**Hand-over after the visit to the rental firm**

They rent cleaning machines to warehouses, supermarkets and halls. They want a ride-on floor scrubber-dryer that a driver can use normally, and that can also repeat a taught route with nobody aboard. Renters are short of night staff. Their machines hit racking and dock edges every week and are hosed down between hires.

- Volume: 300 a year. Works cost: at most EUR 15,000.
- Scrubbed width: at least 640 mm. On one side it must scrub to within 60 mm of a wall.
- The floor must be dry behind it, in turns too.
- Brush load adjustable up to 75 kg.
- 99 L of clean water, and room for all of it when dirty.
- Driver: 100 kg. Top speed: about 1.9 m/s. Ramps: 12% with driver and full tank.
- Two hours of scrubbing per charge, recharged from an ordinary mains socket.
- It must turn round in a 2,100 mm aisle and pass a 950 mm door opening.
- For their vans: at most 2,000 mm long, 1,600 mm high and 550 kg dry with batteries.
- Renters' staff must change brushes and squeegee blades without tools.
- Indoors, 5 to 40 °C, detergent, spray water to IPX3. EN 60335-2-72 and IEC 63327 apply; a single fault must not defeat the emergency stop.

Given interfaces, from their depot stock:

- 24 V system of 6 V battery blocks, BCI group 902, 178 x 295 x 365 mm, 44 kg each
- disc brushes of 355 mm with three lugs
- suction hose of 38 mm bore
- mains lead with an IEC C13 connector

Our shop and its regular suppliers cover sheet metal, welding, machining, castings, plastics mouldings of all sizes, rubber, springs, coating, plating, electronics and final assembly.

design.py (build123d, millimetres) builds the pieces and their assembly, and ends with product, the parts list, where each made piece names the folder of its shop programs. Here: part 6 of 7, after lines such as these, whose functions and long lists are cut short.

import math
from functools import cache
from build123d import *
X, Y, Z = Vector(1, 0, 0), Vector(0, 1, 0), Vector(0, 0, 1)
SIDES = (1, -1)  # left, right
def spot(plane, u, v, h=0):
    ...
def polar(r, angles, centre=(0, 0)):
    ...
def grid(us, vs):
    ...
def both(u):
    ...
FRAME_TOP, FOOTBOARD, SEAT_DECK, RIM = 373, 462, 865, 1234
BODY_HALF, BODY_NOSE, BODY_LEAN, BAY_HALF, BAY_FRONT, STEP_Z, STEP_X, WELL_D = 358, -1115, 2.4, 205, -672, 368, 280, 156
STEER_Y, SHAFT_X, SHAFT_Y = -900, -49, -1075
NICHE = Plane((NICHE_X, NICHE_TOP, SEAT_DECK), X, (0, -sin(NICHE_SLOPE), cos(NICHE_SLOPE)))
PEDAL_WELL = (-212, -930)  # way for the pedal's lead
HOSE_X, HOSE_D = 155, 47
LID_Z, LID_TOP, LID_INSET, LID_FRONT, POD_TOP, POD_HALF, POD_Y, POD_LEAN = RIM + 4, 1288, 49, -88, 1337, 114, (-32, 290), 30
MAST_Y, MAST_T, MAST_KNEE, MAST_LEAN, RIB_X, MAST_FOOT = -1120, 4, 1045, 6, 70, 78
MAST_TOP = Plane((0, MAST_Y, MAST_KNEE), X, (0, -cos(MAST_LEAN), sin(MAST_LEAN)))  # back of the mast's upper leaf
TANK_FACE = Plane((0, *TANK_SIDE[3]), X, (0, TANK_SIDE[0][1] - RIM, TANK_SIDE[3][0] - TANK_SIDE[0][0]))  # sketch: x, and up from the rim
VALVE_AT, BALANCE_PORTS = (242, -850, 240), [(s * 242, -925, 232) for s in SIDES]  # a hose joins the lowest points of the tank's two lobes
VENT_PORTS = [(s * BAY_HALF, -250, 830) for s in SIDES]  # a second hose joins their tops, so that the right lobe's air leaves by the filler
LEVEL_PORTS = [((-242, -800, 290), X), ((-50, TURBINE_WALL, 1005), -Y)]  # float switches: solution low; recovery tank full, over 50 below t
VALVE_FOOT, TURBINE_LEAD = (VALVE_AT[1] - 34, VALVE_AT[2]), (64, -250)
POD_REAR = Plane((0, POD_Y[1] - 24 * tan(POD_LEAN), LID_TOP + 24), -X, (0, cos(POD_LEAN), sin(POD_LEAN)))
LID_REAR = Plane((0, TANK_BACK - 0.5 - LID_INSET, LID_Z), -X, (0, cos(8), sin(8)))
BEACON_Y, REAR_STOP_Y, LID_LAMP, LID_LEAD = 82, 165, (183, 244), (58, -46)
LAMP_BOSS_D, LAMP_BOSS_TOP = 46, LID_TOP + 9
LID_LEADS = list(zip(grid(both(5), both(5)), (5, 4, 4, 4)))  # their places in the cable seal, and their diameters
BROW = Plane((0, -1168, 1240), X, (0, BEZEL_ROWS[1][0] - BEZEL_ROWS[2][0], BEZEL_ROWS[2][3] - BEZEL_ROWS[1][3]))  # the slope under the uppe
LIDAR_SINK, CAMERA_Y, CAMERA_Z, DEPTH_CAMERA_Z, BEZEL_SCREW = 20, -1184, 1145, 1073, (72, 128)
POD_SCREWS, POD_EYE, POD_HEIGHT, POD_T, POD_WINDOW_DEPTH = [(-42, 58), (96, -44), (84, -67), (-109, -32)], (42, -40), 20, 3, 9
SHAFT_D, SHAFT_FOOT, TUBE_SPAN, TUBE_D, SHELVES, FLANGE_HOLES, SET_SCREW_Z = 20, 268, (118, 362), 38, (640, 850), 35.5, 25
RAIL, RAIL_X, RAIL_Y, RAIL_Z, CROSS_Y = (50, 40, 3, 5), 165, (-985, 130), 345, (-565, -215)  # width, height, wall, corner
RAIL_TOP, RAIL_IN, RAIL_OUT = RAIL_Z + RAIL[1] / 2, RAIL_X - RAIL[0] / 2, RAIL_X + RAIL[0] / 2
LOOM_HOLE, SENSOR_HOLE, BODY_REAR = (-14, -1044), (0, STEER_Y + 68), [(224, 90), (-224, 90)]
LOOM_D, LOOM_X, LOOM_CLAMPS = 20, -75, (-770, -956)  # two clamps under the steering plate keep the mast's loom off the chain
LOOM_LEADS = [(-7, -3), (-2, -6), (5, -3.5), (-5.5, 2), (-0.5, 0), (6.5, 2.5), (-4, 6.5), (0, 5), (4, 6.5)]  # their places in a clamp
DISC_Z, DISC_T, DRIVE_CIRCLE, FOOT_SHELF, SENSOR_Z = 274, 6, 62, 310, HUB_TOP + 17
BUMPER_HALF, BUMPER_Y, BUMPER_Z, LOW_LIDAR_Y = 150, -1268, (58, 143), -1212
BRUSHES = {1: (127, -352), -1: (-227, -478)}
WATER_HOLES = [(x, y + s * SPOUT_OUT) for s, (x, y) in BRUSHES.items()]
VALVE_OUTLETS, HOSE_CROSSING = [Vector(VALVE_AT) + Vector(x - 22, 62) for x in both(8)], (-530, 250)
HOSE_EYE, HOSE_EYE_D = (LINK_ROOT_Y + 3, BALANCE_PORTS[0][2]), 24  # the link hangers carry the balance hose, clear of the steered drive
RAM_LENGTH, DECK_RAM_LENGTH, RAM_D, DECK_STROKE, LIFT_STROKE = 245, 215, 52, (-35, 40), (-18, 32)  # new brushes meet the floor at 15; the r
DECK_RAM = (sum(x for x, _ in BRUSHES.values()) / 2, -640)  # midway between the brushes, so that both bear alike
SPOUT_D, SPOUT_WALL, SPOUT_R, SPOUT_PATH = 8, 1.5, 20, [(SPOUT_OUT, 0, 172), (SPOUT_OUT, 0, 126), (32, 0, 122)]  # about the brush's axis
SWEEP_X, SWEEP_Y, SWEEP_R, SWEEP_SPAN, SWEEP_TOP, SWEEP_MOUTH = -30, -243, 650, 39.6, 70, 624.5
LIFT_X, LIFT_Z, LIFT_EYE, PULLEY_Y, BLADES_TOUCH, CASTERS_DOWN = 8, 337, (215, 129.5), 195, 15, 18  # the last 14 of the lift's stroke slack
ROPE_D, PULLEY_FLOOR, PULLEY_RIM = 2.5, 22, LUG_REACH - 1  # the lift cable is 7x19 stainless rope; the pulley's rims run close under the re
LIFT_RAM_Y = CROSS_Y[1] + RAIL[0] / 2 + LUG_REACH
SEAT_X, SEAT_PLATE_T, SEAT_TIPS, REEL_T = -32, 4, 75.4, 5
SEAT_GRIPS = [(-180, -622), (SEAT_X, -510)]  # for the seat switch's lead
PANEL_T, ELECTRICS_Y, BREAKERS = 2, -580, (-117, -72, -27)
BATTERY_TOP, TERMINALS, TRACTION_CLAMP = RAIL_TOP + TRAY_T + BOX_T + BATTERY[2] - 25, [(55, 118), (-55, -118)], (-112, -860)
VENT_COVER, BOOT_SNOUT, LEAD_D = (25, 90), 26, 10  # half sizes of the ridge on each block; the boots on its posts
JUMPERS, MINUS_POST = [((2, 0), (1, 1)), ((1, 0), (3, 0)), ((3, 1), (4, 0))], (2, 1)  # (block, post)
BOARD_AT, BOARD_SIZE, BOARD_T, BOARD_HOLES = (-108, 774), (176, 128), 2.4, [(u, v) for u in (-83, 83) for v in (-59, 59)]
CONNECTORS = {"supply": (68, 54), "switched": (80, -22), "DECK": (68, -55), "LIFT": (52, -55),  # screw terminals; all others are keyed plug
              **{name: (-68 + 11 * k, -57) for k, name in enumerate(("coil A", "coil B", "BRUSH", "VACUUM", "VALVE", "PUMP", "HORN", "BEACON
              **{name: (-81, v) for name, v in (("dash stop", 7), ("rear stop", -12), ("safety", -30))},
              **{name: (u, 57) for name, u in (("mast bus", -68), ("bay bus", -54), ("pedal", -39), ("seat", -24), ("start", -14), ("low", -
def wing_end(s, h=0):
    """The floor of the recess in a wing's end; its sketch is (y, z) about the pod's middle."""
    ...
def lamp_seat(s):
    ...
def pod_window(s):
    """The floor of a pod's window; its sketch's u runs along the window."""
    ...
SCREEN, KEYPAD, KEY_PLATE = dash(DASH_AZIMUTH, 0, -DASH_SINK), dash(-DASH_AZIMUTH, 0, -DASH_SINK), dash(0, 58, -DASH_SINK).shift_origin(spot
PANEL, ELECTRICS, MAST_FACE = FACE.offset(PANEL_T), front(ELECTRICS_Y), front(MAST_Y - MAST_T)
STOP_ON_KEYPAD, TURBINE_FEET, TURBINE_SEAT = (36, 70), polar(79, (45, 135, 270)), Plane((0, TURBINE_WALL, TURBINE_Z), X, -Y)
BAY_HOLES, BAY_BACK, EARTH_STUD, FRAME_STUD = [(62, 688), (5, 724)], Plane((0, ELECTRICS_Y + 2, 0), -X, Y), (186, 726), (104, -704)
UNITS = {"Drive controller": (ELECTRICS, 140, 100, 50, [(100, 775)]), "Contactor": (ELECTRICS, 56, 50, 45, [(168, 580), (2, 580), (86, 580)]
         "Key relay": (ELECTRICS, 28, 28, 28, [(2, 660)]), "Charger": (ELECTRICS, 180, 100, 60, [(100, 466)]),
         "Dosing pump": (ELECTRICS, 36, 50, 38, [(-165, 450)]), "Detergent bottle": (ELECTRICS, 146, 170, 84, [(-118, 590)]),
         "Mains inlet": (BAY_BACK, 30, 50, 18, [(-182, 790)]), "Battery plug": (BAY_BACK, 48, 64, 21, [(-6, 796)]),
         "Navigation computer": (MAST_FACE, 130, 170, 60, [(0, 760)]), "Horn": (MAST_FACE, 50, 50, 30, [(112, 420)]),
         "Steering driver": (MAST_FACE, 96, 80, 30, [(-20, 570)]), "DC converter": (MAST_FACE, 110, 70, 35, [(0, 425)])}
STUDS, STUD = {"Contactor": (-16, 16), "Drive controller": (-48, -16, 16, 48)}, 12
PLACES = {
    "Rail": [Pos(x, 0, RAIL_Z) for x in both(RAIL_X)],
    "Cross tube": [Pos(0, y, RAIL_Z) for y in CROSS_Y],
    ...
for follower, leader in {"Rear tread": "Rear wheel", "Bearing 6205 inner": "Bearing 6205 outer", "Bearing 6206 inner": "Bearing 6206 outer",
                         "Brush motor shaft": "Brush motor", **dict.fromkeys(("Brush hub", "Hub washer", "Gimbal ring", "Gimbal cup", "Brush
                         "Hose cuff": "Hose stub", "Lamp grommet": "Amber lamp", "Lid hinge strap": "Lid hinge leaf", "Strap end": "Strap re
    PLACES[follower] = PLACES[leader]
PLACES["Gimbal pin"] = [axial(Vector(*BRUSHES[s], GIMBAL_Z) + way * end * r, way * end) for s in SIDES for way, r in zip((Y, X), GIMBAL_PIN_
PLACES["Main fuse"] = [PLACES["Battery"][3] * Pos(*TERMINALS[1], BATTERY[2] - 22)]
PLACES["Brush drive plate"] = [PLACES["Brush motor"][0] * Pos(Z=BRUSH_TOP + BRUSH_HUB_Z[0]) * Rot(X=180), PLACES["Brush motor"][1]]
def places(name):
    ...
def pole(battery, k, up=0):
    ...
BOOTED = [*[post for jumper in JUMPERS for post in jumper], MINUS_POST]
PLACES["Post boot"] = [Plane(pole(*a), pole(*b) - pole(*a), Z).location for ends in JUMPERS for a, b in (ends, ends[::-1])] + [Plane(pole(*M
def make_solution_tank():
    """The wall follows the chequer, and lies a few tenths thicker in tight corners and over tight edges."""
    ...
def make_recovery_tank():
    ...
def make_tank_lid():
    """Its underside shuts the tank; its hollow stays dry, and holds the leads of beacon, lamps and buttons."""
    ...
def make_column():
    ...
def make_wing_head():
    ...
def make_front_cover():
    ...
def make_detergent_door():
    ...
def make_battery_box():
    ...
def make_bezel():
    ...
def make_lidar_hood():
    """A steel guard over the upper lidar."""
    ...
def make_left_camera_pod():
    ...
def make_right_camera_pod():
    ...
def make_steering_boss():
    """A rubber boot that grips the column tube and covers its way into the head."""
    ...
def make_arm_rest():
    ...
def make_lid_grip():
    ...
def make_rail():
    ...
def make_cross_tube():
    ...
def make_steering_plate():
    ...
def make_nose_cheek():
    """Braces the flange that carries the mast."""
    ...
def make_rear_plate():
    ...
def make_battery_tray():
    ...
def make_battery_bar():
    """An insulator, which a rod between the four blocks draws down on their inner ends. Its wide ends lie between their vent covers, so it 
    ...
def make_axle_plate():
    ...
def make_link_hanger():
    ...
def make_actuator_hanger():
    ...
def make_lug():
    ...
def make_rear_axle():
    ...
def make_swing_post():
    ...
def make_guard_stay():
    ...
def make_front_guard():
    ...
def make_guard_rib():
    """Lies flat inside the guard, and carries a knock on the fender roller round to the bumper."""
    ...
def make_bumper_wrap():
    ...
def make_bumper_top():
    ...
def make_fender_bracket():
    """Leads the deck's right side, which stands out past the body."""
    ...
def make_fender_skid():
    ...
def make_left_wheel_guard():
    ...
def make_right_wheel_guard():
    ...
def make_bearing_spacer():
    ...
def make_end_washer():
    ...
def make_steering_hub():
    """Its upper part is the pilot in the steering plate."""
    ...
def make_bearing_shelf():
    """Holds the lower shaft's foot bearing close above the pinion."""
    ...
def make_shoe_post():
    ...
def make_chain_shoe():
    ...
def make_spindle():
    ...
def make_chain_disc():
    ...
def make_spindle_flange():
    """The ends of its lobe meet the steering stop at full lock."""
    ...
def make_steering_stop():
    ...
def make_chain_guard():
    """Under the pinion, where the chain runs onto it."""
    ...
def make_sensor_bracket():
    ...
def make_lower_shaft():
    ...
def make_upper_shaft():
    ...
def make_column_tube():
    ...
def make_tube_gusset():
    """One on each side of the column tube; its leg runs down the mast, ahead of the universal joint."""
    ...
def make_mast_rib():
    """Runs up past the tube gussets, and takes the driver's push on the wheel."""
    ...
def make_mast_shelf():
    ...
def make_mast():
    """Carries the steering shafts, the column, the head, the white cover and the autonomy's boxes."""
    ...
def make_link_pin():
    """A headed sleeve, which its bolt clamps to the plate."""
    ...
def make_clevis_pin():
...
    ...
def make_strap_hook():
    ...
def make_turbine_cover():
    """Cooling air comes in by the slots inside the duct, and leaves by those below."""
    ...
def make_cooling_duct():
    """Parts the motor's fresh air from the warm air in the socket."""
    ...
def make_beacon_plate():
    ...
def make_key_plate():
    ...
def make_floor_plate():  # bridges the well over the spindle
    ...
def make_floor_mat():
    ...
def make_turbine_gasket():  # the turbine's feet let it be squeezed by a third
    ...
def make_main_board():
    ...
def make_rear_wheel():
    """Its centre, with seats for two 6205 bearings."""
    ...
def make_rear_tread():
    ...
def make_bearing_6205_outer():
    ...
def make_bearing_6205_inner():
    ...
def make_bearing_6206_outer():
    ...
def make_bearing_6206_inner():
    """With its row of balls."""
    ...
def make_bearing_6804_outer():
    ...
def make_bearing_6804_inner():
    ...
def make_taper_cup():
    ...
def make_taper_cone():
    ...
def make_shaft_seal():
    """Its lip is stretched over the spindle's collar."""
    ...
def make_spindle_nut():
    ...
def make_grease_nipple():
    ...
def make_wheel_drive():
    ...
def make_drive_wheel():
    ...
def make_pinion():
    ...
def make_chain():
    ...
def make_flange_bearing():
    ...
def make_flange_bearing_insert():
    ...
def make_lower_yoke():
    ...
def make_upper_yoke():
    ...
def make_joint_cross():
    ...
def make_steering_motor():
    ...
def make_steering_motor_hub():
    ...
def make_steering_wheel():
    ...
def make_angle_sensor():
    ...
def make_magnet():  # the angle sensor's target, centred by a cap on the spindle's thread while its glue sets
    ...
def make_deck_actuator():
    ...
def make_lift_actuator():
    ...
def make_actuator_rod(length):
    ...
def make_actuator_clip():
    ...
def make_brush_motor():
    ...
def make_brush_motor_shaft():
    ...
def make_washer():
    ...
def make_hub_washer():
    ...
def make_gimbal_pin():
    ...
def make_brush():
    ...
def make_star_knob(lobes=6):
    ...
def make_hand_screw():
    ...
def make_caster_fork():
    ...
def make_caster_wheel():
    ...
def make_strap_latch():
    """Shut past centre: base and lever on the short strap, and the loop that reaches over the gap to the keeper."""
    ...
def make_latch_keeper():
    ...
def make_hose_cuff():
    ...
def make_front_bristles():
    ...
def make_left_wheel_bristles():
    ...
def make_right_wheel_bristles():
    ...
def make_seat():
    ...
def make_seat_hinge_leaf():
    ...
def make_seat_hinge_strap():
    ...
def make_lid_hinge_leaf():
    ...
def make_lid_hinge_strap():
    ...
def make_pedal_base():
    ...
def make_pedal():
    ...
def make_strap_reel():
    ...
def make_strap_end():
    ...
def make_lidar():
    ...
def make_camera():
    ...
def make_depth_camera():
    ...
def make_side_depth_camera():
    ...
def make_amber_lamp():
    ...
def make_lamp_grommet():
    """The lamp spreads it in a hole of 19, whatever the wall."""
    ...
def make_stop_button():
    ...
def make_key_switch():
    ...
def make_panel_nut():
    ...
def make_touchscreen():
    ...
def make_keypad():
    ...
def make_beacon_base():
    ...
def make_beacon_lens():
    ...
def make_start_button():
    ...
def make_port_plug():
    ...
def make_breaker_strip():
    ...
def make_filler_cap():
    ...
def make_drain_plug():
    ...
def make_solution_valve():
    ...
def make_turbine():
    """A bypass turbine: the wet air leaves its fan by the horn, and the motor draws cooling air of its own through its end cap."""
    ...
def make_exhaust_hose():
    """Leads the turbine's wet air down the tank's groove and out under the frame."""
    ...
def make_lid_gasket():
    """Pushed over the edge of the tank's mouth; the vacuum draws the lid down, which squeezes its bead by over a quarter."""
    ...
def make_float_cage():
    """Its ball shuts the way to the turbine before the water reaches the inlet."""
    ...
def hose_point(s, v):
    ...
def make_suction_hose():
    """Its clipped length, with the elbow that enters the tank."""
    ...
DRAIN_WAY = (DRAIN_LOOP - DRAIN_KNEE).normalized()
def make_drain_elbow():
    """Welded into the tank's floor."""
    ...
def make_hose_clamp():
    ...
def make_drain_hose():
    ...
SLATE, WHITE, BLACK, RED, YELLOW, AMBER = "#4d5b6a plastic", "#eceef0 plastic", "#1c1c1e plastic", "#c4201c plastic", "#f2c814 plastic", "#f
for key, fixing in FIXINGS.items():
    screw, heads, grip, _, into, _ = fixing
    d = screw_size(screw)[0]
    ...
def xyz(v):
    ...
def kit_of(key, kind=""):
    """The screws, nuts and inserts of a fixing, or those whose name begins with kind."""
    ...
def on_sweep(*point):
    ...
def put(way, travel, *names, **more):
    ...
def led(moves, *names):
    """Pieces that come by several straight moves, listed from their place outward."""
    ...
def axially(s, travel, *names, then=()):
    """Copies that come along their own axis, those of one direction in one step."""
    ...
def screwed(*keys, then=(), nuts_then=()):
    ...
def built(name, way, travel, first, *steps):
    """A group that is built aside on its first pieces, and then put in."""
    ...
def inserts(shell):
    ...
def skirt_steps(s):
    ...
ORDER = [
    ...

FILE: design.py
    # lid, hoses and the driver's place
    *built("lid", Z, 150, "Tank lid", inserts("Tank lid"), axially(1, 30, "Lamp grommet-3", "Lamp grommet-4"), axially(1, 30, "Amber lamp-3", "Amber lamp-4"), put(-Z, 30, "Cable seal"), put(POD_REAR.z_dir, 30, "Start button"), put(LID_REAR.z_dir, 30, "Lid grip"), screwed("start button", "lid grip"),
           built("beacon", Z, 50, "Beacon plate", put(Z, 30, "Beacon base", "Beacon lens"), screwed("beacon"), put(Z, 40, "Stop button-2"), put(-Z, 35, "Panel nut-2")), screwed("beacon plate"),
           *[put(-Y, 120, f"Lid hinge leaf-{k}", f"Lid hinge strap-{k}") for k in (1, 2)], screwed("lid hinge strap", "lid hinge leg")), *screwed("lid hinge leaf"),
    *put(DRAIN_WAY, 150, "Hose clamp"), {"put": ["Suction hose-1", "Drain hose-1"], "in_place": "threaded"},
    *built("floor", [Z * 40, -X * 600], None, "Floor plate", put(Z, 20, "Floor mat")), *screwed("floor plate"),
    *built("panel", PANEL.z_dir, 60, "Front panel", put(PANEL.z_dir, 50, "Breaker strip", "Port plug"), screwed("breakers"), screwed("door"), axially(1, 10, *kit_of("seat hinge leaf", "Clinch"), *kit_of("door latch", "Clinch"))), *screwed("panel"),
    *led([PANEL.y_dir * 16, PANEL.z_dir * 60], "Detergent door"), *screwed("door latch"),
    *put(NICHE.z_dir - X, 60, "Corner cover"), *put(Z, 40, "Arm rest"), *put(Z, 60, "Pedal base", "Pedal"), *screwed("corner cover", "arm rest", "pedal"),
    *put(Z, 60, "Seat prop"), *screwed("seat prop", then=[Z * 100]),
    *built("seat", [Z * 60, -X * 700], None, "Seat plate", put(Z, 20, "Seat hinge strap", "Seat hinge leaf"), screwed("seat hinge strap"), put(Z, 30, "Reel bracket"), screwed("reel bracket"),
           *[put(-Y, 30, f"Strap reel-{k}", f"Strap end-{k}") for k in (1, 2)], screwed("reels"), put(Z - Y, 60, "Seat"), screwed("seat"), put(-Z, 20, "Cord grip-5", "Cord grip-6")), *screwed("seat hinge leaf"),
    *[step for k, s in ((1, 1), (2, -1)) for step in put(-Z, 12, f"Brush-{k}", turn={"at": [*BRUSHES[s], 0], "axis": [0, 0, 1], "angle": -s * BRUSH_TWIST})],
    *skirt_steps(1), *skirt_steps(-1), *led([Z * 45, X * 200], "Star knob-1", "Star knob-2"), *led([Z * 45, -X * 200], "Star knob-3", "Star knob-4"),
]


# ---------------------------------------------------------------- cables and hoses, but for the suction hose
# Rails
#   24 V, 150 A: four 6 V blocks in series, main fuse on the plus post, battery plug (both poles), contactors A and B in series (Contactor-2 and -3), drive controller; 25 mm2. All returns meet on the drive controller's minus.
#   24 V, 50 A, after the contactors: breaker, brush controller.  24 V, 30 A, likewise: breaker, vacuum contactor (Contactor-1), steering driver, and the main board's two H-bridges.
#   24 V, 15 A, ahead of the contactors: breaker, key relay, main board and DC converter. The key switch closes the relay's coil; with the key out nothing draws current.
#   24 V, 1 A, from the main board's key feed: the logic of the drive and brush controllers, which stay awake through a stop. The steering driver's logic takes 12 V from the computer's bus cable.
#   5 V, 0.1 A: made on the main board, for its controller, its CAN transceiver and the pedal.
#   12 V, 8 A: DC converter on the mast, for the navigation computer, which feeds the lidars, the cameras, the touchscreen and the keypad (71 W).
#   Mains, 4 A: fused inlet under the seat, charger, 25 A into the blocks. The inlet's earth goes to a stud on the electrical plate, and on to one on the frame.
#     The key relay's coil returns through the charger's inhibit contact, which opens with mains on the inlet: board, computer and both contactors are then dead, and the spring brake holds.
# Stop circuit: two channels, by wire alone. Each runs from the board's 24 V through one break contact of the dash's stop button, one of the rear stop button and one relay contact of the safety controller, which
#   the lidars trip, to the coil of its contactor. The board's tracks join the three plugs, each of its own pin count. Either channel cuts wheel, steering, brushes, turbine and both actuators, and the spring brake falls in.
# Precharge: once channel A is whole, the board charges the controllers' link (some 12 mF) through 47 ohms and a diode, with 0.5 A at most, by way of its "switched" lead. It reads the link's voltage, and closes
#   the contactors within 2 V of the battery, after 1.4 s; that leaves 130 A of inrush. The mirror contacts of A and B lie in series on an input: if either has welded, the loop stays open and neither is closed again.
# CAN bus, ended in 120 ohms at the keypad and at the brush controller: keypad, navigation computer, main board, drive controller, brush controller.
#   Over it the computer commands speed, deck, squeegee, water and horn, and reads encoder, seat and tank levels. The steering driver hangs on the computer's second port.
# Loads and inputs
#   traction motor, 33 A and 100 A peak, with its brake and encoder: drive controller, traction cable
#   brush motors, 16 A and 34 A peak each: brush controller, brush cables. The board reads their current on the bus, and sets the deck spring's load by it.
#   turbine, 24 A: vacuum contactor, turbine cable. Deck and squeegee actuators, 3 A each: H-bridges of the main board, actuator cables
#   contactor coils, the brush controller's enable, solenoid valve, dosing pump, horn, beacon, left and right lamps: low-side switches of the main board
#   steering motor, 2.5 A and 6 A peak: steering driver, steering cable. Angle sensor: steering driver, sensor cable.
#   two lidars, three cameras, three depth cameras and the touchscreen: navigation computer, one data cable each
#   seat switch, start button, both float switches, the mirror contacts and the pedal's two channels: inputs of the main board, a plug and a cable each
# A cable holds all the cores of its plug, and one to a load both its leads
def cable(d, *runs, finish="black rubber"):
    """Runs of points, each led by the name of the body that carries it."""
    stations, body = [], "chassis"
    for entry in runs:
        if isinstance(entry, str):
            body = entry
        else:
            stations.append((body, Vector(entry)))
    ways = [(b - a).normalized() for (_, a), (_, b) in zip(stations, stations[1:])]
    return {"d": d, "finish": finish, "through": [[body, xyz(at), xyz((a + b).normalized())] for (body, at), a, b in zip(stations, ways[:1] + ways, ways + ways[-1:])]}


def out_of_boot(post):
    boot = places("Post boot")[BOOTED.index(post)]
    return [(boot * Pos(x, 0, LEAD_D / 2)).position for x in (0, BOOT_SNOUT + 2)]


def jumper(a, b):
    return cable(LEAD_D, *out_of_boot(a), (pole(*a) + pole(*b)) / 2 + Z * 12, *out_of_boot(b)[::-1])


def on_unit(name, u, v, h=None, copy=0):
    """A point on a box's face, or at a height on its side."""
    return (places(name)[copy] * Pos(u, v, UNITS[name][3] if h is None else h)).position


def stud(name, k, copy=0):
    return on_unit(name, STUDS[name][k], 0, UNITS[name][3] + STUD / 2, copy)


def on_board(connector, h=0):
    return (places("Main board")[0] * Pos(*CONNECTORS[connector], BOARD_T + h)).position


def plugged(connector):
    return [on_board(connector), on_board(connector, 26)]


def breaker(k, along, h=None):
    """A terminal under a breaker, or on its back."""
    return spot(PANEL, BREAKERS[k] + along, *((822, h) if h else (812, -22)))

def down_the_bay(k):
    """Place k in the loom that runs down between the splash shield and contactor A, and past the deck actuator."""
    x, y = -30 + 5 * (k % 3), -640 - 5 * (k // 3)
    return [(x + 4, y, 706), (x + 4, y, 540), (x + 18, y, 500), (x + 18, y, 400)]


def to_the_mast(k):
    """Down the bay, through both clamps beside the steering hub and up through the steering plate."""
    u, v = 7 * (k % 3 - 1), 7 * (k // 3 - 1)
    x, y = LOOM_HOLE[0] + u, LOOM_HOLE[1] + v
    across, level = LOOM_X + LOOM_LEADS[k][0], RAIL_TOP - 1 - LOOM_D / 2 + LOOM_LEADS[k][1]
    clamped = [(across + 15, -718, level - 3), (across + 2, -748, level), *[(across, at, level) for at in LOOM_CLAMPS], (across + 3, -978, level - 1)]
    return [*down_the_bay(k), (-14 + u, -672, 346 + v), *clamped, (x - 38, -1008, 343 + v), (x - 14, y + 16, 342 + v), (x, y + 4, 352), (x, y, FRAME_TOP), (x, y - 2, 420)]


def through_the_mast(k):
    """On through the mast's lowest grommet."""
    u, v = 8 * (k % 3 - 1), 8 * (k // 3 - 1)
    return [*to_the_mast(k), (u, -1075, 480 + v), (10 + u, MAST_Y + 8, 500 + v), (10 + u, MAST_Y - 14, 500 + v)]


def into_the_head(x, dz):
    mouth = spot(MAST_TOP, x, 150 + dz)
    return [(x, -1146, 900), (x, -1144, 1060), mouth + MAST_TOP.z_dir * 28 - Z * 30, mouth, mouth - MAST_TOP.z_dir * 30 + Z * 6]


def to_the_head(k):
    """Up behind the steering motor, and through the mast's two upper grommets."""
    u = 6 * (k % 3 - 1)
    return [*to_the_mast(k), (16 + u, -1036, 560), (24 + u, -1034, 840), (22 + u, -1060, 915), (20 + u, MAST_Y + 6, 935), (20 + u, MAST_Y - 12, 938), *into_the_head(4 + u, 9)[1:], (10 + u, -1040, 1200)]


def to_the_batteries(hole, u, v):
    x, z = BAY_HOLES[hole][0] + u, BAY_HOLES[hole][1] + v
    return [(x, ELECTRICS_Y - 22, z), (x, ELECTRICS_Y + 4, z), (x, ELECTRICS_Y + 13, z + 12), (x, ELECTRICS_Y + 18, 746)]


def behind_the_seat(k):
    """Over the batteries, through the seat plate's notch and into the turbine's socket."""
    u, v = 7 * (k % 3 - 1), 6 * (k // 3) - 3
    return [*to_the_batteries(1, u, v - 4), (u, -400, 780 + v), (u, -215, 800 + v), (u, -178 + v, SEAT_DECK), (u, -166 + v, 940), *[spot(TANK_FACE, TURBINE_LEAD[0] + u + du, TURBINE_LEAD[1] + v + dv, h) for du, dv, h in ((-8, -46, 28), (0, -2, 8), (0, 2, -14))]]


def into_the_lid(k):
    """Up beside the turbine in an S, which gives the 55 that the open lid takes and about 85 to spare."""
    u, v = LID_LEADS[k][0]
    x, y = LID_LEAD[0] + u, LID_LEAD[1] + v
    bows = [(68 + u, b + v, z) for b, z in ((-84, 1004), (-30, 1020), (-22, 1062), (-78, 1092), (-84, 1134), (-30, 1164), (-32, 1200))]
    return [*behind_the_seat(k), *bows, "lid", (x, y, LID_Z - 8), (x, y, LID_Z + 10), (x - 6, y + 30, 1266)]


def to_the_lamp(s):
    return [(s * 170, -1060, 1212), (lamp_seat(s) * Pos(Z=-40)).position, (lamp_seat(s) * Pos(Z=-16)).position]


def to_the_pod(s, back):
    return [(s * 130, -1050, 1180), back - wing_end(s).z_dir * s * 50, back]


def to_the_coil(plug, copy, z):
    end = on_unit("Contactor", -20, 25, 12, copy)
    return cable(4, *plugged(plug), (-30, -622, 706), (-24, -622, z + 14), *([(end.X - 40, -622, z + 4)] if end.X > 0 else []), (end.X - 6, -622, z), end + Vector(0, -8, 14), end)


def heavy(a, b, d=10, bow=18):
    """A lead between two studs; its lugs point forward, and it bows out in front of the boxes."""
    return cable(d, a, (a + b) / 2 + Vector(0, -bow, 0) + (b - a).normalized().cross(Y) * bow, b, finish=RED_LEAD)


RED_LEAD, EARTH, WATER = "#c4201c rubber", "#8fb820 rubber", "#d8dde0 plastic"
# The balance hose in plan: an S past the solution valve, through both link hangers, and round to the elbow
BALANCE_WAY = [*polar(55, range(270, 149, -20), (206, -870)), *polar(55, range(-25, 96, 20), (123, -795)), *grid(both(90), HOSE_EYE[:1]), *polar(91, range(90, 181, 30), (-137, -833)), (-228, -880)]
COMPUTER, B_PLUS, B_MINUS = "Navigation computer", stud("Drive controller", 0), stud("Drive controller", 1)
CABLES = [
    # 150 A
    *[jumper(*ends) for ends in JUMPERS],
    cable(10, pole(4, 1) + Vector(50, 0, 6), pole(4, 1) + Vector(70, 10, 44), (-20, -490, 800), on_unit("Battery plug", 12, 10), finish=RED_LEAD),
    cable(LEAD_D, *out_of_boot(MINUS_POST), (34, -472, 772), (24, -496, 802), on_unit("Battery plug", -12, 10)),
    cable(10, on_unit("Battery plug", 12, -32, 12), *to_the_batteries(0, -8, -4)[::-1], (20, -640, 630), stud("Contactor", 0, 1), finish=RED_LEAD),
    cable(10, on_unit("Battery plug", -12, -32, 12), *to_the_batteries(0, 4, 8)[::-1], (78, -642, 725), B_MINUS),
    heavy(stud("Contactor", 1, 1), stud("Contactor", 0, 2)), heavy(stud("Contactor", 1, 2), B_PLUS),
    # charger and earth
    cable(6, on_unit("Charger", -80, 50, 40), (0, -628, 540), stud("Contactor", 0, 1), finish=RED_LEAD),
    cable(6, on_unit("Charger", 28, 50, 46), (127, -640, 600), (110, -648, 700), B_MINUS),
    cable(7, on_unit("Mains inlet", 15, -10, 9), (120, -562, 762), *to_the_batteries(0, 8, -6)[::-1], (46, -600, 640), (44, -600, 560), on_unit("Charger", -56, 50, 20)),
    cable(4, on_unit("Mains inlet", -12, -25, 12), (194, -566, 742), spot(ELECTRICS, *EARTH_STUD, -5), finish=EARTH),
    cable(4, spot(ELECTRICS, *EARTH_STUD, 10), (190, -630, 690), (190, -646, 600), (190, -650, 460), (150, -654, 392), (118, -664, 372), (108, -684, 352), (*FRAME_STUD, RAIL_TOP - 3), finish=EARTH),
    # 15 A, by the key
    cable(6, stud("Contactor", 0, 1), (-16, -652, 700), (-90, -646, 786), breaker(0, 6), finish=RED_LEAD),
    cable(6, breaker(0, -4), (-100, -652, 770), (-10, -636, 704), on_unit("Key relay", -8, 8), finish=RED_LEAD),
    cable(4, on_unit("Key relay", -8, -8), (-16, -634, 640), *to_the_head(0)[1:], spot(KEY_PLATE, 0, 0, -60), spot(KEY_PLATE, 0, 0, -28)),
    # the relay's coil returns through the charger's inhibit contact
    cable(4, on_unit("Key relay", 8, -8), (34, -630, 630), (44, -618, 580), on_unit("Charger", -44, 50, 40)),
    cable(4, on_unit("Charger", 16, 50, 30), (127, -622, 570), (124, -630, 610), (102, -640, 690), B_MINUS),
    # key feed of the two controllers' logic
    cable(4, *plugged("key feed"), (-30, -618, 846), (30, -614, 846), on_unit("Drive controller", -26, 50, 30), finish=RED_LEAD),
    cable(4, on_unit("Drive controller", 50, -50, 26), on_unit("Brush controller", 4, 25, 36), finish=RED_LEAD),
    cable(6, on_unit("Key relay", 8, 8), (4, -626, 720), *plugged("supply")[::-1], finish=RED_LEAD),
    cable(6, *plugged("supply"), (20, -640, 810), B_MINUS),
    cable(7, on_unit("Key relay", 8, 8), (-2, -630, 664), (-20, -640, 630), *through_the_mast(1)[1:], on_unit("DC converter", 20, 35, 28)),
    cable(6, on_unit("DC converter", 48, 35, 18), (56, -1144, 570), on_unit(COMPUTER, 56, -85, 22)),
    # 50 A and 30 A, after the contactors
    cable(8, B_PLUS, (10, -650, 780), breaker(2, 4), finish=RED_LEAD),
    cable(6, breaker(2, -6), (-50, -646, 796), breaker(1, 6), finish=RED_LEAD),
    cable(8, breaker(2, 8, -30), (30, -652, 750), (110, -656, 716), on_unit("Brush controller", -16, 25, 44), finish=RED_LEAD),
    cable(8, B_MINUS, (120, -646, 730), on_unit("Brush controller", 14, 25, 24)),
    cable(6, breaker(1, -4), (-30, -654, 750), (120, -658, 630), stud("Contactor", 0), finish=RED_LEAD),
    cable(4, breaker(1, 0, -30), (-60, -622, 790), *plugged("switched")[::-1], finish=RED_LEAD),
    cable(7, breaker(1, -4), (-56, -648, 770), *through_the_mast(2), on_unit("Steering driver", 26, -40, 22)),
    # stop circuit
    cable(5, *plugged("dash stop"), (-120, -642, 740), *to_the_head(3), spot(KEYPAD, 10, 40, -56), spot(KEYPAD, *STOP_ON_KEYPAD, -26)),
    cable(5, *plugged("rear stop"), (-110, -630, 730), *into_the_lid(0), (10, 120, 1276), (0, REAR_STOP_Y, POD_TOP - 30)),
    cable(5, *plugged("safety"), (-120, -646, 724), *through_the_mast(4), (38, -1150, 540), on_unit(COMPUTER, 38, -85, 40)),
    to_the_coil("coil A", 1, 622), to_the_coil("coil B", 2, 626),
    cable(4, *plugged("mirror"), (-40, -624, 780), (-24, -630, 706), (-20, -630, 632), on_unit("Contactor", -14, 25, 34, 1)),
    cable(4, on_unit("Contactor", 28, 10, 34, 1), (44, -610, 594), on_unit("Contactor", -28, 10, 34, 2)),
    # CAN bus
    cable(5, on_unit(COMPUTER, 2, 85, 22), *into_the_head(2, -2), (-120, -1010, 1180), spot(KEYPAD, 0, -20, -34), spot(KEYPAD, 0, -20)),
    cable(5, *plugged("mast bus"), (-130, -648, 770), *through_the_mast(5), (46, -1150, 540), on_unit(COMPUTER, 46, -85, 28)),
    cable(4, *plugged("bay bus"), (-100, -614, 844), (20, -608, 842), on_unit("Drive controller", -40, 50, 22)),
    cable(4, on_unit("Drive controller", 62, -50, 14), on_unit("Brush controller", 22, 25, 14)),
    cable(5, on_unit("Steering driver", -30, 40, 18), on_unit(COMPUTER, -50, -85, 18)),
    # traction: from its clamp to the terminal box the cable hangs in a loop of 400, and full lock needs 340
    cable(14, stud("Drive controller", 2), (134, -654, 730), (140, -660, 600), (132, -660, 440), (112, -668, 350), (40, -712, 318), (-90, -742, 326), (TRACTION_CLAMP[0], -790, 352), (TRACTION_CLAMP[0], -836, 357), (*TRACTION_CLAMP, RAIL_TOP - 8),
          (TRACTION_CLAMP[0], -884, 355), (-122, -922, 312), (-166, -928, 262), (-198, -912, 196), (-204, -900, 146), (-170, -900, 146), "steering", (-146, STEER_Y, 200), (-112, STEER_Y, 200)),
    # brushes and actuators
    *[cable(9, on_unit("Brush controller", u, -14), (150 + u, -656, 600), (150 + u, -654, 440), (110, -628, 350), (100 + u / 2, -585, 306), "deck", *run)
      for u, run in ((6, [(70, -520, 292), (40, -482, 265)]), (20, [(104, -480, 290), (40, -400, 292), (0, -356, 265)]))],
    cable(4, *plugged("BRUSH"), (-30, -626, 710), (100, -626, 660), on_unit("Brush controller", -28, -10, 30)),
    to_the_coil("VACUUM", 0, 630),
    cable(6, *plugged("DECK"), *down_the_bay(9)[:3], (-6, -646, 440), "deck actuator", (DECK_RAM[0] + RAM_D / 2, DECK_RAM[1], 420)),
    cable(6, *plugged("LIFT"), *down_the_bay(10), (-10, -616, 322), (-42, -602, 318), *[(-48, y + way, 318) for y in CROSS_Y for way in (-16, 16)], (-42, -150, 326), (LIFT_X - RAM_D / 2, -110, LIFT_Z)),
    # valve, pump, pedal and the solution's float switch
    cable(5, *plugged("VALVE"), *down_the_bay(11), (-4, -680, 358), (0, -704, 358), (4, -726, 354), (100, -800, 310), (183, -806, 254), (VALVE_AT[0] - 38, VALVE_AT[1] + 45, VALVE_AT[2] - 34)),
    cable(4, *plugged("PUMP"), (-40, -616, 708), (-32, -613, 690), (-32, -612, 660), (-32, -612, 540), (-33, -612, 510), (-44, -612, 502), (-76, -604, 502), (-110, -602, 484), on_unit("Dosing pump", 18, 14, 22)),
    cable(5, *plugged("pedal"), (-100, -650, 770), *down_the_bay(13), (-40, -680, 330), (-100, -740, 312), (-120, -790, 308), (-190, -880, 312), (PEDAL_WELL[0] + 2, PEDAL_WELL[1] + 8, 326), (*PEDAL_WELL, 350), (*PEDAL_WELL, 380), (*PEDAL_WELL, FOOTBOARD + 4)),
    cable(4, *plugged("low"), (-80, -650, 770), *down_the_bay(14), (-40, -684, 324), (-100, -744, 304), (-130, -792, 296), Vector(LEVEL_PORTS[0][0]) + X * 8),
    # steering, horn and front lamps
    cable(6, on_unit("Steering driver", 40, -40, 14), (18, -1128, 508), (18, -1106, 508), (22, -1090, 560), (22, -1088, SHELVES[0])),
    cable(4, (0, STEER_Y + 18, SENSOR_Z + 6), (0, STEER_Y + 52, SENSOR_Z), (*SENSOR_HOLE, 390), (*SENSOR_HOLE, 358), (-20, STEER_Y + 66, 344), (-66, STEER_Y + 40, 338), (-88, STEER_Y, 350), *through_the_mast(6)[8:], on_unit("Steering driver", 4, -40, 20)),
    cable(4, *plugged("HORN"), *through_the_mast(7), (44, -1186, 490), (100, -1186, 470), on_unit("Horn", 0, 14)),
    cable(4, *plugged("front lamps"), *to_the_head(8), *to_the_lamp(1)),
    cable(4, *to_the_lamp(1)[::-1], (0, -1050, 1212), *to_the_lamp(-1)),
    # sensors and screen
    cable(5, on_unit(COMPUTER, -58, -85, 44), (-58, -1178, 560), (-56, -1180, 380), (-34, -1140, 270), (-30, -1131, 232), (-30, -1131, 204), (-18, -1150, 172), (0, LOW_LIDAR_Y + 30, BUMPER_Z[1] + 12)),
    cable(5, on_unit(COMPUTER, 30, 85, 26), (26, -1150, 1000), (8, CAMERA_Y + 24, DEPTH_CAMERA_Z - 12), (0, CAMERA_Y, DEPTH_CAMERA_Z)),
    cable(4, on_unit(COMPUTER, -30, 85, 26), (-28, -1150, 1080), (-8, CAMERA_Y + 22, CAMERA_Z - 10), (0, CAMERA_Y, CAMERA_Z)),
    cable(5, on_unit(COMPUTER, -42, 85, 26), (-38, -1146, 1100), (-22, -1130, 1180), spot(BROW, 0, 0, -LIDAR_SINK - 14), spot(BROW, 0, 0, -LIDAR_SINK)),
    cable(6, on_unit(COMPUTER, 14, 85, 22), *into_the_head(10, -6), (120, -1010, 1180), spot(SCREEN, 0, 0, -30), spot(SCREEN, 0, 0)),
    *[cable(4, on_unit(COMPUTER, -14 - 4 * s, 85, 22), *into_the_head(-7 - 4 * s, 0), *to_the_pod(s, spot(wing_end(s, 3), *POD_EYE))) for s in SIDES],
    *[cable(4, on_unit(COMPUTER, -14 - 4 * s, 85, 34), *into_the_head(-3 - 3 * s, -9), *to_the_pod(s, pod_window(s).origin)) for s in SIDES],
    # seat, turbine, the recovery tank's float switch and the lid
    # the seat's lead hangs in a loop under the hinge, and two grips hold it along the plate
    cable(4, *plugged("seat"), (-134, -632, 806), (-148, -640, 774), (-174, -644, 772), (-184, -650, 806), "seat", (SEAT_GRIPS[0][0], -646, 846), *[(SEAT_GRIPS[0][0], SEAT_GRIPS[0][1] + y, SEAT_DECK - 7) for y in (-8, 8)],
          (-130, -592, SEAT_DECK - 7), (-48, -556, SEAT_DECK - 7), *[(SEAT_GRIPS[1][0], SEAT_GRIPS[1][1] + y, SEAT_DECK - 7) for y in (-8, 8)], (SEAT_X, -464, SEAT_DECK - 9), (SEAT_X, -450, SEAT_DECK + SEAT_PLATE_T)),
    cable(8, stud("Contactor", 1), (150, -662, 630), (30, -632, 706), *behind_the_seat(4), (36, -76, 1030), spot(TURBINE_SEAT, 20, -46, 132)),
    cable(4, *plugged("full"), (-50, -616, 770), *behind_the_seat(5), (10, -60, 990), (-46, 20, 1002), Vector(LEVEL_PORTS[1][0]) - Y * 8),
    cable(4, *plugged("BEACON"), *into_the_lid(1), (10, 50, 1284), (0, BEACON_Y, POD_TOP + 2)),
    cable(4, *plugged("start"), (-56, -622, 770), *into_the_lid(2), (40, 190, 1278), POD_REAR.origin - POD_REAR.z_dir * 24, POD_REAR.origin),
    cable(4, *plugged("rear lamps"), *into_the_lid(3), (100, 160, 1258), (LID_LAMP[0] - 8, 236, 1262), (LID_LAMP[0], LID_LAMP[1], LAMP_BOSS_TOP - 16)),
    cable(4, "lid", (LID_LAMP[0], LID_LAMP[1], LAMP_BOSS_TOP - 16), (LID_LAMP[0] - 10, 240, 1262), (0, 220, 1256), (10 - LID_LAMP[0], 240, 1262), (-LID_LAMP[0], LID_LAMP[1], LAMP_BOSS_TOP - 16)),
    # vent hose, balance hose, water, detergent, suction and the squeegee's lift cable
    cable(14, *[(s * (BAY_HALF - out), VENT_PORTS[0][1], VENT_PORTS[0][2] + rise) for s in SIDES for out, rise in ((26, 0), (44, 0), (130, 10))[::s]], finish=WATER),
    cable(18, (places("Tank nipple")[0] * Pos(Z=18)).position,
          *[(x, y, HOSE_EYE[1]) for x, y in BALANCE_WAY],
          (places("Tank elbow")[0] * Pos(26, 0, 14)).position, finish=WATER),
    cable(12, VALVE_OUTLETS[0], VALVE_OUTLETS[0] + Y * 80, "deck", (214, -400, 240), (200, -290, 225), (WATER_HOLES[0][0] + 20, WATER_HOLES[0][1] + 2, 216), (*WATER_HOLES[0], 186), (*WATER_HOLES[0], SPOUT_PATH[0][2]), finish=WATER),
    cable(12, VALVE_OUTLETS[1], VALVE_OUTLETS[1] + Y * 80, "deck", (208, -600, 246), (186, -550, 250), *[(x, *HOSE_CROSSING) for x in (136, 100, -100, -140)], (-200, -552, 242), (*WATER_HOLES[1], 200),
          (*WATER_HOLES[1], SPOUT_PATH[0][2]), finish=WATER),
    cable(5, on_unit("Detergent bottle", -40, -85, 60), (-160, -640, 484), on_unit("Dosing pump", -6, 10), finish=WATER),
    cable(5, on_unit("Dosing pump", 6, -10), (-140, -644, 410), (-100, -664, 356), (-60, -696, 314), (100, -792, 316), (190, -826, 290), (VALVE_AT[0] - 22, VALVE_AT[1] + 26, VALVE_AT[2] + 16), finish=WATER),
    # the suction hose's bow is the slack for the squeegee's drop and swing
    cable(HOSE_D - 3, hose_point(-1, 340), (-168, 396, 280), (-168, 414, 222), (-132, 424, 186), (-76, 418, 184), "squeegee", *[on_sweep(SWEEP_X, SWEEP_Y + SWEEP_MOUTH + y, SWEEP_TOP + h) for y, h in ((14, 78), (0, 46))], finish=BLACK),
    cable(ROPE_D, "lift rod", (LIFT_X, LIFT_RAM_Y + RAM_LENGTH + 6, LIFT_Z), "chassis", *[(LIFT_X, *at) for at in polar(PULLEY_FLOOR + ROPE_D / 2, (100, 50, 0), (PULLEY_Y, LIFT_Z))],
          "squeegee arm", on_sweep(LIFT_X, LIFT_EYE[0], LIFT_EYE[1] + 13), finish="steel"),
]

if __name__ == "__main__":
    assembly = Compound(children=[
        Location() * make_solution_tank(),  # Solution tank-1
        Location() * make_tank_lid(),  # Tank lid-1
        Location() * make_column(),  # Column-1
        Location() * make_wing_head(),  # Wing head-1
        Location() * make_recovery_tank(),  # Recovery tank-1
        *[at * piece for piece in [make_battery_box()] for at in PLACES["Battery box"]],  # Battery box
        Location() * make_front_cover(),  # Front cover-1
        *[at * piece for piece in [make_detergent_door()] for at in PLACES["Detergent door"]],  # Detergent door
        Location() * make_left_camera_pod(),  # Left camera pod-1
        Location() * make_right_camera_pod(),  # Right camera pod-1
        Location() * make_lid_grip(),  # Lid grip-1
        Location() * make_bezel(),  # Bezel-1
        Location() * make_arm_rest(),  # Arm rest-1
        Location() * make_steering_boss(),  # Steering boss-1
        *[at * piece for piece in [make_rail()] for at in PLACES["Rail"]],  # Rail
        *[at * piece for piece in [make_cross_tube()] for at in PLACES["Cross tube"]],  # Cross tube
        Location() * make_steering_plate(),  # Steering plate-1
        *[at * piece for piece in [make_nose_cheek()] for at in PLACES["Nose cheek"]],  # Nose cheek
        Location() * make_steering_stop(),  # Steering stop-1
        Location() * make_rear_plate(),  # Rear plate-1
        Location() * make_battery_tray(),  # Battery tray-1
        *[at * piece for piece in [make_axle_plate()] for at in PLACES["Axle plate"]],  # Axle plate
        *[at * piece for piece in [make_rear_axle()] for at in PLACES["Rear axle"]],  # Rear axle
        *[at * piece for piece in [make_link_hanger()] for at in PLACES["Link hanger"]],  # Link hanger
        *[at * piece for piece in [make_actuator_hanger()] for at in PLACES["Actuator hanger"]],  # Actuator hanger
        *[at * piece for piece in [make_lug()] for at in PLACES["Lug"]],  # Lug
        *[at * piece for piece in [make_swing_post()] for at in PLACES["Swing post"]],  # Swing post
        *[at * piece for piece in [make_guard_stay()] for at in PLACES["Guard stay"]],  # Guard stay
        Location() * make_front_guard(),  # Front guard-1
        Location() * make_guard_rib(),  # Guard rib-1
        Location() * make_bearing_shelf(),  # Bearing shelf-1
        *[at * piece for piece in [make_shoe_post()] for at in PLACES["Shoe post"]],  # Shoe post
        *[at * piece for piece in [make_deck_post()] for at in PLACES["Deck post"]],  # Deck post
        Location() * make_bumper_wrap(),  # Bumper wrap-1
        Location() * make_bumper_top(),  # Bumper top-1
        Location() * make_fender_bracket(),  # Fender bracket-1
        Location() * make_fender_skid(),  # Fender skid-1
        Location() * make_left_wheel_guard(),  # Left wheel guard-1
        Location() * make_right_wheel_guard(),  # Right wheel guard-1
        Location() * make_mast(),  # Mast-1
        *[at * piece for piece in [make_mast_rib()] for at in PLACES["Mast rib"]],  # Mast rib
        *[at * piece for piece in [make_mast_shelf()] for at in PLACES["Mast shelf"]],  # Mast shelf
        *[at * piece for piece in [make_tube_gusset()] for at in PLACES["Tube gusset"]],  # Tube gusset
        *[at * piece for piece in [make_column_tube()] for at in PLACES["Column tube"]],  # Column tube
        Location() * make_deck_plate(),  # Deck plate-1
        *[at * piece for piece in [make_deck_tower()] for at in PLACES["Deck tower"]],  # Deck tower
        Location() * make_deck_slider(),  # Deck slider-1
        *[at * piece for piece in [make_link()] for at in PLACES["Link"]],  # Link
        *[at * piece for piece in [make_link_tube()] for at in PLACES["Link tube"]],  # Link tube
        *[at * piece for piece in [make_deck_rib()] for at in PLACES["Deck rib"]],  # Deck rib
        *[at * piece for piece in [make_guide_tube()] for at in PLACES["Guide tube"]],  # Guide tube
        *[at * piece for piece in [make_deck_plunger()] for at in PLACES["Deck plunger"]],  # Deck plunger
        *[at * piece for piece in [make_deck_spring()] for at in PLACES["Deck spring"]],  # Deck spring
        Location() * make_left_skirt_top(),  # Left skirt top-1
        Location() * make_left_skirt_wall(),  # Left skirt wall-1
        Location() * make_right_skirt_top(),  # Right skirt top-1
        Location() * make_right_skirt_wall(),  # Right skirt wall-1
        Location() * make_swing_yoke(),  # Swing yoke-1
        *[at * piece for piece in [make_yoke_lug()] for at in PLACES["Yoke lug"]],  # Yoke lug
        *[at * piece for piece in [make_trailing_arm()] for at in PLACES["Trailing arm"]],  # Trailing arm
        *[at * piece for piece in [make_lift_eye()] for at in PLACES["Lift eye"]],  # Lift eye

        *[at * piece for piece in [make_roll_stop()] for at in PLACES["Roll stop"]],  # Roll stop
        *[at * piece for piece in [make_roll_pin()] for at in PLACES["Roll pin"]],  # Roll pin
        *[at * piece for piece in [make_arm_plate()] for at in PLACES["Arm plate"]],  # Arm plate
        *[at * piece for piece in [make_squeegee_carrier()] for at in PLACES["Squeegee carrier"]],  # Squeegee carrier
        *[at * piece for piece in [make_carrier_web()] for at in PLACES["Carrier web"]],  # Carrier web
        *[at * piece for piece in [make_strap_hook()] for at in PLACES["Strap hook"]],  # Strap hook
        Location() * make_lidar_hood(),  # Lidar hood-1
        Location() * make_floor_plate(),  # Floor plate-1
        Location() * make_seat_plate(),  # Seat plate-1
        Location() * make_reel_bracket(),  # Reel bracket-1
        Location() * make_front_panel(),  # Front panel-1
        Location() * make_corner_cover(),  # Corner cover-1
        Location() * make_turbine_cover(),  # Turbine cover-1
        *[at * piece for piece in [make_cooling_duct()] for at in PLACES["Cooling duct"]],  # Cooling duct
        Location() * make_beacon_plate(),  # Beacon plate-1
        Location() * make_key_plate(),  # Key plate-1
        *[at * piece for piece in [make_bearing_spacer()] for at in PLACES["Bearing spacer"]],  # Bearing spacer
        *[at * piece for piece in [make_end_washer()] for at in PLACES["End washer"]],  # End washer
        *[at * piece for piece in [make_steering_hub()] for at in PLACES["Steering hub"]],  # Steering hub
        *[at * piece for piece in [make_spindle()] for at in PLACES["Spindle"]],  # Spindle
        *[at * piece for piece in [make_chain_shoe()] for at in PLACES["Chain shoe"]],  # Chain shoe
        *[at * piece for piece in [make_spindle_flange()] for at in PLACES["Spindle flange"]],  # Spindle flange
        *[at * piece for piece in [make_chain_disc()] for at in PLACES["Chain disc"]],  # Chain disc
        Location() * make_chain_guard(),  # Chain guard-1
        *[at * piece for piece in [make_sensor_bracket()] for at in PLACES["Sensor bracket"]],  # Sensor bracket
        *[at * piece for piece in [make_lower_shaft()] for at in PLACES["Lower shaft"]],  # Lower shaft
        *[at * piece for piece in [make_upper_shaft()] for at in PLACES["Upper shaft"]],  # Upper shaft
        *[at * piece for piece in [make_link_pin()] for at in PLACES["Link pin"]],  # Link pin
        *[at * piece for piece in [make_clevis_pin()] for at in PLACES["Clevis pin"]],  # Clevis pin
        Location() * make_left_skirt_backing(),  # Left skirt backing-1
        Location() * make_right_skirt_backing(),  # Right skirt backing-1
        *[at * piece for piece in [make_brush_hub()] for at in PLACES["Brush hub"]],  # Brush hub
        *[at * piece for piece in [make_gimbal_ring()] for at in PLACES["Gimbal ring"]],  # Gimbal ring
        *[at * piece for piece in [make_gimbal_cup()] for at in PLACES["Gimbal cup"]],  # Gimbal cup
        *[at * piece for piece in [make_brush_drive_plate()] for at in PLACES["Brush drive plate"]],  # Brush drive plate
        *[at * piece for piece in [make_fender_sleeve()] for at in PLACES["Fender sleeve"]],  # Fender sleeve
        *[at * piece for piece in [make_roller_sleeve()] for at in PLACES["Roller sleeve"]],  # Roller sleeve
        Location() * make_electrical_plate(),  # Electrical plate-1
        Location() * make_splash_shield(),  # Splash shield-1
        Location() * make_tank_tie(),  # Tank tie-1
        *[at * piece for piece in [make_battery_bar()] for at in PLACES["Battery bar"]],  # Battery bar
        Location() * make_seat_prop(),  # Seat prop-1
        Location() * make_apron_strap(),  # Apron strap-1
        Location() * make_left_skirt_strip(),  # Left skirt strip-1
        Location() * make_right_skirt_strip(),  # Right skirt strip-1
        *[at * piece for piece in [make_squeegee_top()] for at in PLACES["Squeegee top"]],  # Squeegee top
        *[at * piece for piece in [make_squeegee_rear_wall()] for at in PLACES["Squeegee rear wall"]],  # Squeegee rear wall
        *[at * piece for piece in [make_squeegee_front_wall()] for at in PLACES["Squeegee front wall"]],  # Squeegee front wall
        *[at * piece for piece in [make_rear_strap()] for at in PLACES["Rear strap"]],  # Rear strap
        *[at * piece for piece in [make_short_strap()] for at in PLACES["Short strap"]],  # Short strap
        *[at * piece for piece in [make_blade_tab()] for at in PLACES["Blade tab"]],  # Blade tab
        *[at * piece for piece in [make_blade_hook()] for at in PLACES["Blade hook"]],  # Blade hook
        *[at * piece for piece in [make_front_strap()] for at in PLACES["Front strap"]],  # Front strap
        *[at * piece for piece in [make_hose_stub()] for at in PLACES["Hose stub"]],  # Hose stub
        *[at * piece for piece in [make_water_spout()] for at in PLACES["Water spout"]],  # Water spout
        Location() * make_left_skirt_blade(),  # Left skirt blade-1
        Location() * make_right_skirt_blade(),  # Right skirt blade-1
        *[at * piece for piece in [make_rear_blade()] for at in PLACES["Rear blade"]],  # Rear blade
        *[at * piece for piece in [make_front_blade()] for at in PLACES["Front blade"]],  # Front blade
        Location() * make_deck_apron(),  # Deck apron-1
        Location() * make_floor_mat(),  # Floor mat-1
        *[at * piece for piece in [make_end_plug()] for at in PLACES["End plug"]],  # End plug
        *[at * piece for piece in [make_turbine_gasket()] for at in PLACES["Turbine gasket"]],  # Turbine gasket
        *[at * piece for piece in [make_fender_roller()] for at in PLACES["Fender roller"]],  # Fender roller
        *[at * piece for piece in [make_end_roller()] for at in PLACES["End roller"]],  # End roller
        *[at * piece for piece in [make_pulley()] for at in PLACES["Pulley"]],  # Pulley
        *[at * piece for piece in [make_main_board()] for at in PLACES["Main board"]],  # Main board
        *[at * piece for piece in [make_rear_wheel()] for at in PLACES["Rear wheel"]],  # Rear wheel
        *[at * piece for piece in [make_rear_tread()] for at in PLACES["Rear tread"]],  # Rear tread
        *[at * piece for piece in [make_bearing_6205_outer()] for at in PLACES["Bearing 6205 outer"]],  # Bearing 6205 outer
        *[at * piece for piece in [make_bearing_6205_inner()] for at in PLACES["Bearing 6205 inner"]],  # Bearing 6205 inner
        *[at * piece for piece in [make_bearing_6804_outer()] for at in PLACES["Bearing 6804 outer"]],  # Bearing 6804 outer
        *[at * piece for piece in [make_bearing_6804_inner()] for at in PLACES["Bearing 6804 inner"]],  # Bearing 6804 inner
        *[at * piece for piece in [make_bearing_6206_outer()] for at in PLACES["Bearing 6206 outer"]],  # Bearing 6206 outer
        *[at * piece for piece in [make_bearing_6206_inner()] for at in PLACES["Bearing 6206 inner"]],  # Bearing 6206 inner
        *[at * piece for piece in [make_taper_cup()] for at in PLACES["Taper cup"]],  # Taper cup
        *[at * piece for piece in [make_taper_cone()] for at in PLACES["Taper cone"]],  # Taper cone
        *[at * piece for piece in [make_shaft_seal()] for at in PLACES["Shaft seal"]],  # Shaft seal
        *[at * piece for piece in [make_grease_nipple()] for at in PLACES["Grease nipple"]],  # Grease nipple
        *[at * piece for piece in [make_spindle_nut()] for at in PLACES["Spindle nut"]],  # Spindle nut
        *[at * piece for piece in [make_wheel_drive()] for at in PLACES["Wheel drive"]],  # Wheel drive
        *[at * piece for piece in [make_drive_wheel()] for at in PLACES["Drive wheel"]],  # Drive wheel
        *[at * piece for piece in [make_pinion()] for at in PLACES["Pinion"]],  # Pinion
        Location() * make_chain(),  # Chain-1
        *[at * piece for piece in [make_flange_bearing()] for at in PLACES["Flange bearing"]],  # Flange bearing
        *[at * piece for piece in [make_flange_bearing_insert()] for at in PLACES["Flange bearing insert"]],  # Flange bearing insert
        *[at * piece for piece in [make_lower_yoke()] for at in PLACES["Lower yoke"]],  # Lower yoke
        *[at * piece for piece in [make_upper_yoke()] for at in PLACES["Upper yoke"]],  # Upper yoke
        Location() * make_joint_cross(),  # Joint cross-1
        *[at * piece for piece in [make_steering_motor()] for at in PLACES["Steering motor"]],  # Steering motor
        *[at * piece for piece in [make_steering_motor_hub()] for at in PLACES["Steering motor hub"]],  # Steering motor hub
        *[at * piece for piece in [make_steering_wheel()] for at in PLACES["Steering wheel"]],  # Steering wheel
        *[at * piece for piece in [make_angle_sensor()] for at in PLACES["Angle sensor"]],  # Angle sensor
        *[at * piece for piece in [make_magnet()] for at in PLACES["Magnet"]],  # Magnet
        *[at * piece for piece in [make_deck_actuator()] for at in PLACES["Deck actuator"]],  # Deck actuator
        *[at * piece for piece in [make_actuator_rod(DECK_RAM_LENGTH)] for at in PLACES["Deck actuator rod"]],  # Deck actuator rod
        *[at * piece for piece in [make_lift_actuator()] for at in PLACES["Lift actuator"]],  # Lift actuator
        *[at * piece for piece in [make_actuator_rod(RAM_LENGTH)] for at in PLACES["Lift actuator rod"]],  # Lift actuator rod
        Location() * make_actuator_clip(),  # Actuator clip-1
        *[at * piece for piece in [make_brush_motor()] for at in PLACES["Brush motor"]],  # Brush motor
        *[at * piece for piece in [make_brush_motor_shaft()] for at in PLACES["Brush motor shaft"]],  # Brush motor shaft
        *[at * piece for piece in [make_brush()] for at in PLACES["Brush"]],  # Brush
        *[at * piece for piece in [make_hub_washer()] for at in PLACES["Hub washer"]],  # Hub washer
        *[at * piece for piece in [make_washer()] for at in PLACES["Washer M6"]],  # Washer M6
        *[at * piece for piece in [make_gimbal_pin()] for at in PLACES["Gimbal pin"]],  # Gimbal pin
        *[at * piece for piece in [make_star_knob()] for at in PLACES["Star knob"]],  # Star knob
        *[at * piece for piece in [make_star_knob(4)] for at in PLACES["Cross knob"]],  # Cross knob
        *[at * piece for piece in [make_hand_screw()] for at in PLACES["Hand screw"]],  # Hand screw
        *[at * piece for piece in [make_caster_fork()] for at in PLACES["Caster fork"]],  # Caster fork
        *[at * piece for piece in [make_caster_wheel()] for at in PLACES["Caster wheel"]],  # Caster wheel
        *[at * piece for piece in [make_strap_latch()] for at in PLACES["Strap latch"]],  # Strap latch
        *[at * piece for piece in [make_latch_keeper()] for at in PLACES["Latch keeper"]],  # Latch keeper
        *[at * piece for piece in [make_hose_cuff()] for at in PLACES["Hose cuff"]],  # Hose cuff
        Location() * make_front_bristles(),  # Front bristles-1
        Location() * make_left_wheel_bristles(),  # Left wheel bristles-1
        Location() * make_right_wheel_bristles(),  # Right wheel bristles-1
        Location() * make_seat(),  # Seat-1
        Location() * make_seat_hinge_leaf(),  # Seat hinge leaf-1
        Location() * make_seat_hinge_strap(),  # Seat hinge strap-1
        *[at * piece for piece in [make_lid_hinge_leaf()] for at in PLACES["Lid hinge leaf"]],  # Lid hinge leaf
        *[at * piece for piece in [make_lid_hinge_strap()] for at in PLACES["Lid hinge strap"]],  # Lid hinge strap
        Location() * make_pedal_base(),  # Pedal base-1
        Location() * make_pedal(),  # Pedal-1
        *[at * piece for piece in [make_strap_reel()] for at in PLACES["Strap reel"]],  # Strap reel
        *[at * piece for piece in [make_strap_end()] for at in PLACES["Strap end"]],  # Strap end
        *[at * piece for piece in [make_lidar()] for at in PLACES["Lidar"]],  # Lidar
        *[at * piece for piece in [make_camera()] for at in PLACES["Camera"]],  # Camera
        Location() * make_depth_camera(),  # Depth camera-1
        *[at * piece for piece in [make_amber_lamp()] for at in PLACES["Amber lamp"]],  # Amber lamp
        *[at * piece for piece in [make_lamp_grommet()] for at in PLACES["Lamp grommet"]],  # Lamp grommet
        *[at * piece for piece in [make_side_depth_camera()] for at in PLACES["Side depth camera"]],  # Side depth camera
        *[at * piece for piece in [make_stop_button()] for at in PLACES["Stop button"]],  # Stop button
        *[at * piece for piece in [make_key_switch()] for at in PLACES["Key switch"]],  # Key switch
        *[at * piece for piece in [make_panel_nut()] for at in PLACES["Panel nut"]],  # Panel nut
        Location() * make_touchscreen(),  # Touchscreen-1
        Location() * make_keypad(),  # Keypad-1
        Location() * make_beacon_base(),  # Beacon base-1
        Location() * make_beacon_lens(),  # Beacon lens-1
        Location() * make_start_button(),  # Start button-1
        Location() * make_breaker_strip(),  # Breaker strip-1
        Location() * make_port_plug(),  # Port plug-1
        Location() * make_filler_cap(),  # Filler cap-1
        Location() * make_drain_plug(),  # Drain plug-1
        Location() * make_solution_valve(),  # Solution valve-1
        *[at * piece for piece in [make_turbine()] for at in PLACES["Turbine"]],  # Turbine
        Location() * make_float_cage(),  # Float cage-1
        Location() * make_lid_gasket(),  # Lid gasket-1
        Location() * make_suction_hose(),  # Suction hose-1
        Location() * make_exhaust_hose(),  # Exhaust hose-1
        Location() * make_drain_hose(),  # Drain hose-1
        Location() * make_drain_elbow(),  # Drain elbow-1
        Location() * make_hose_clamp(),  # Hose clamp-1
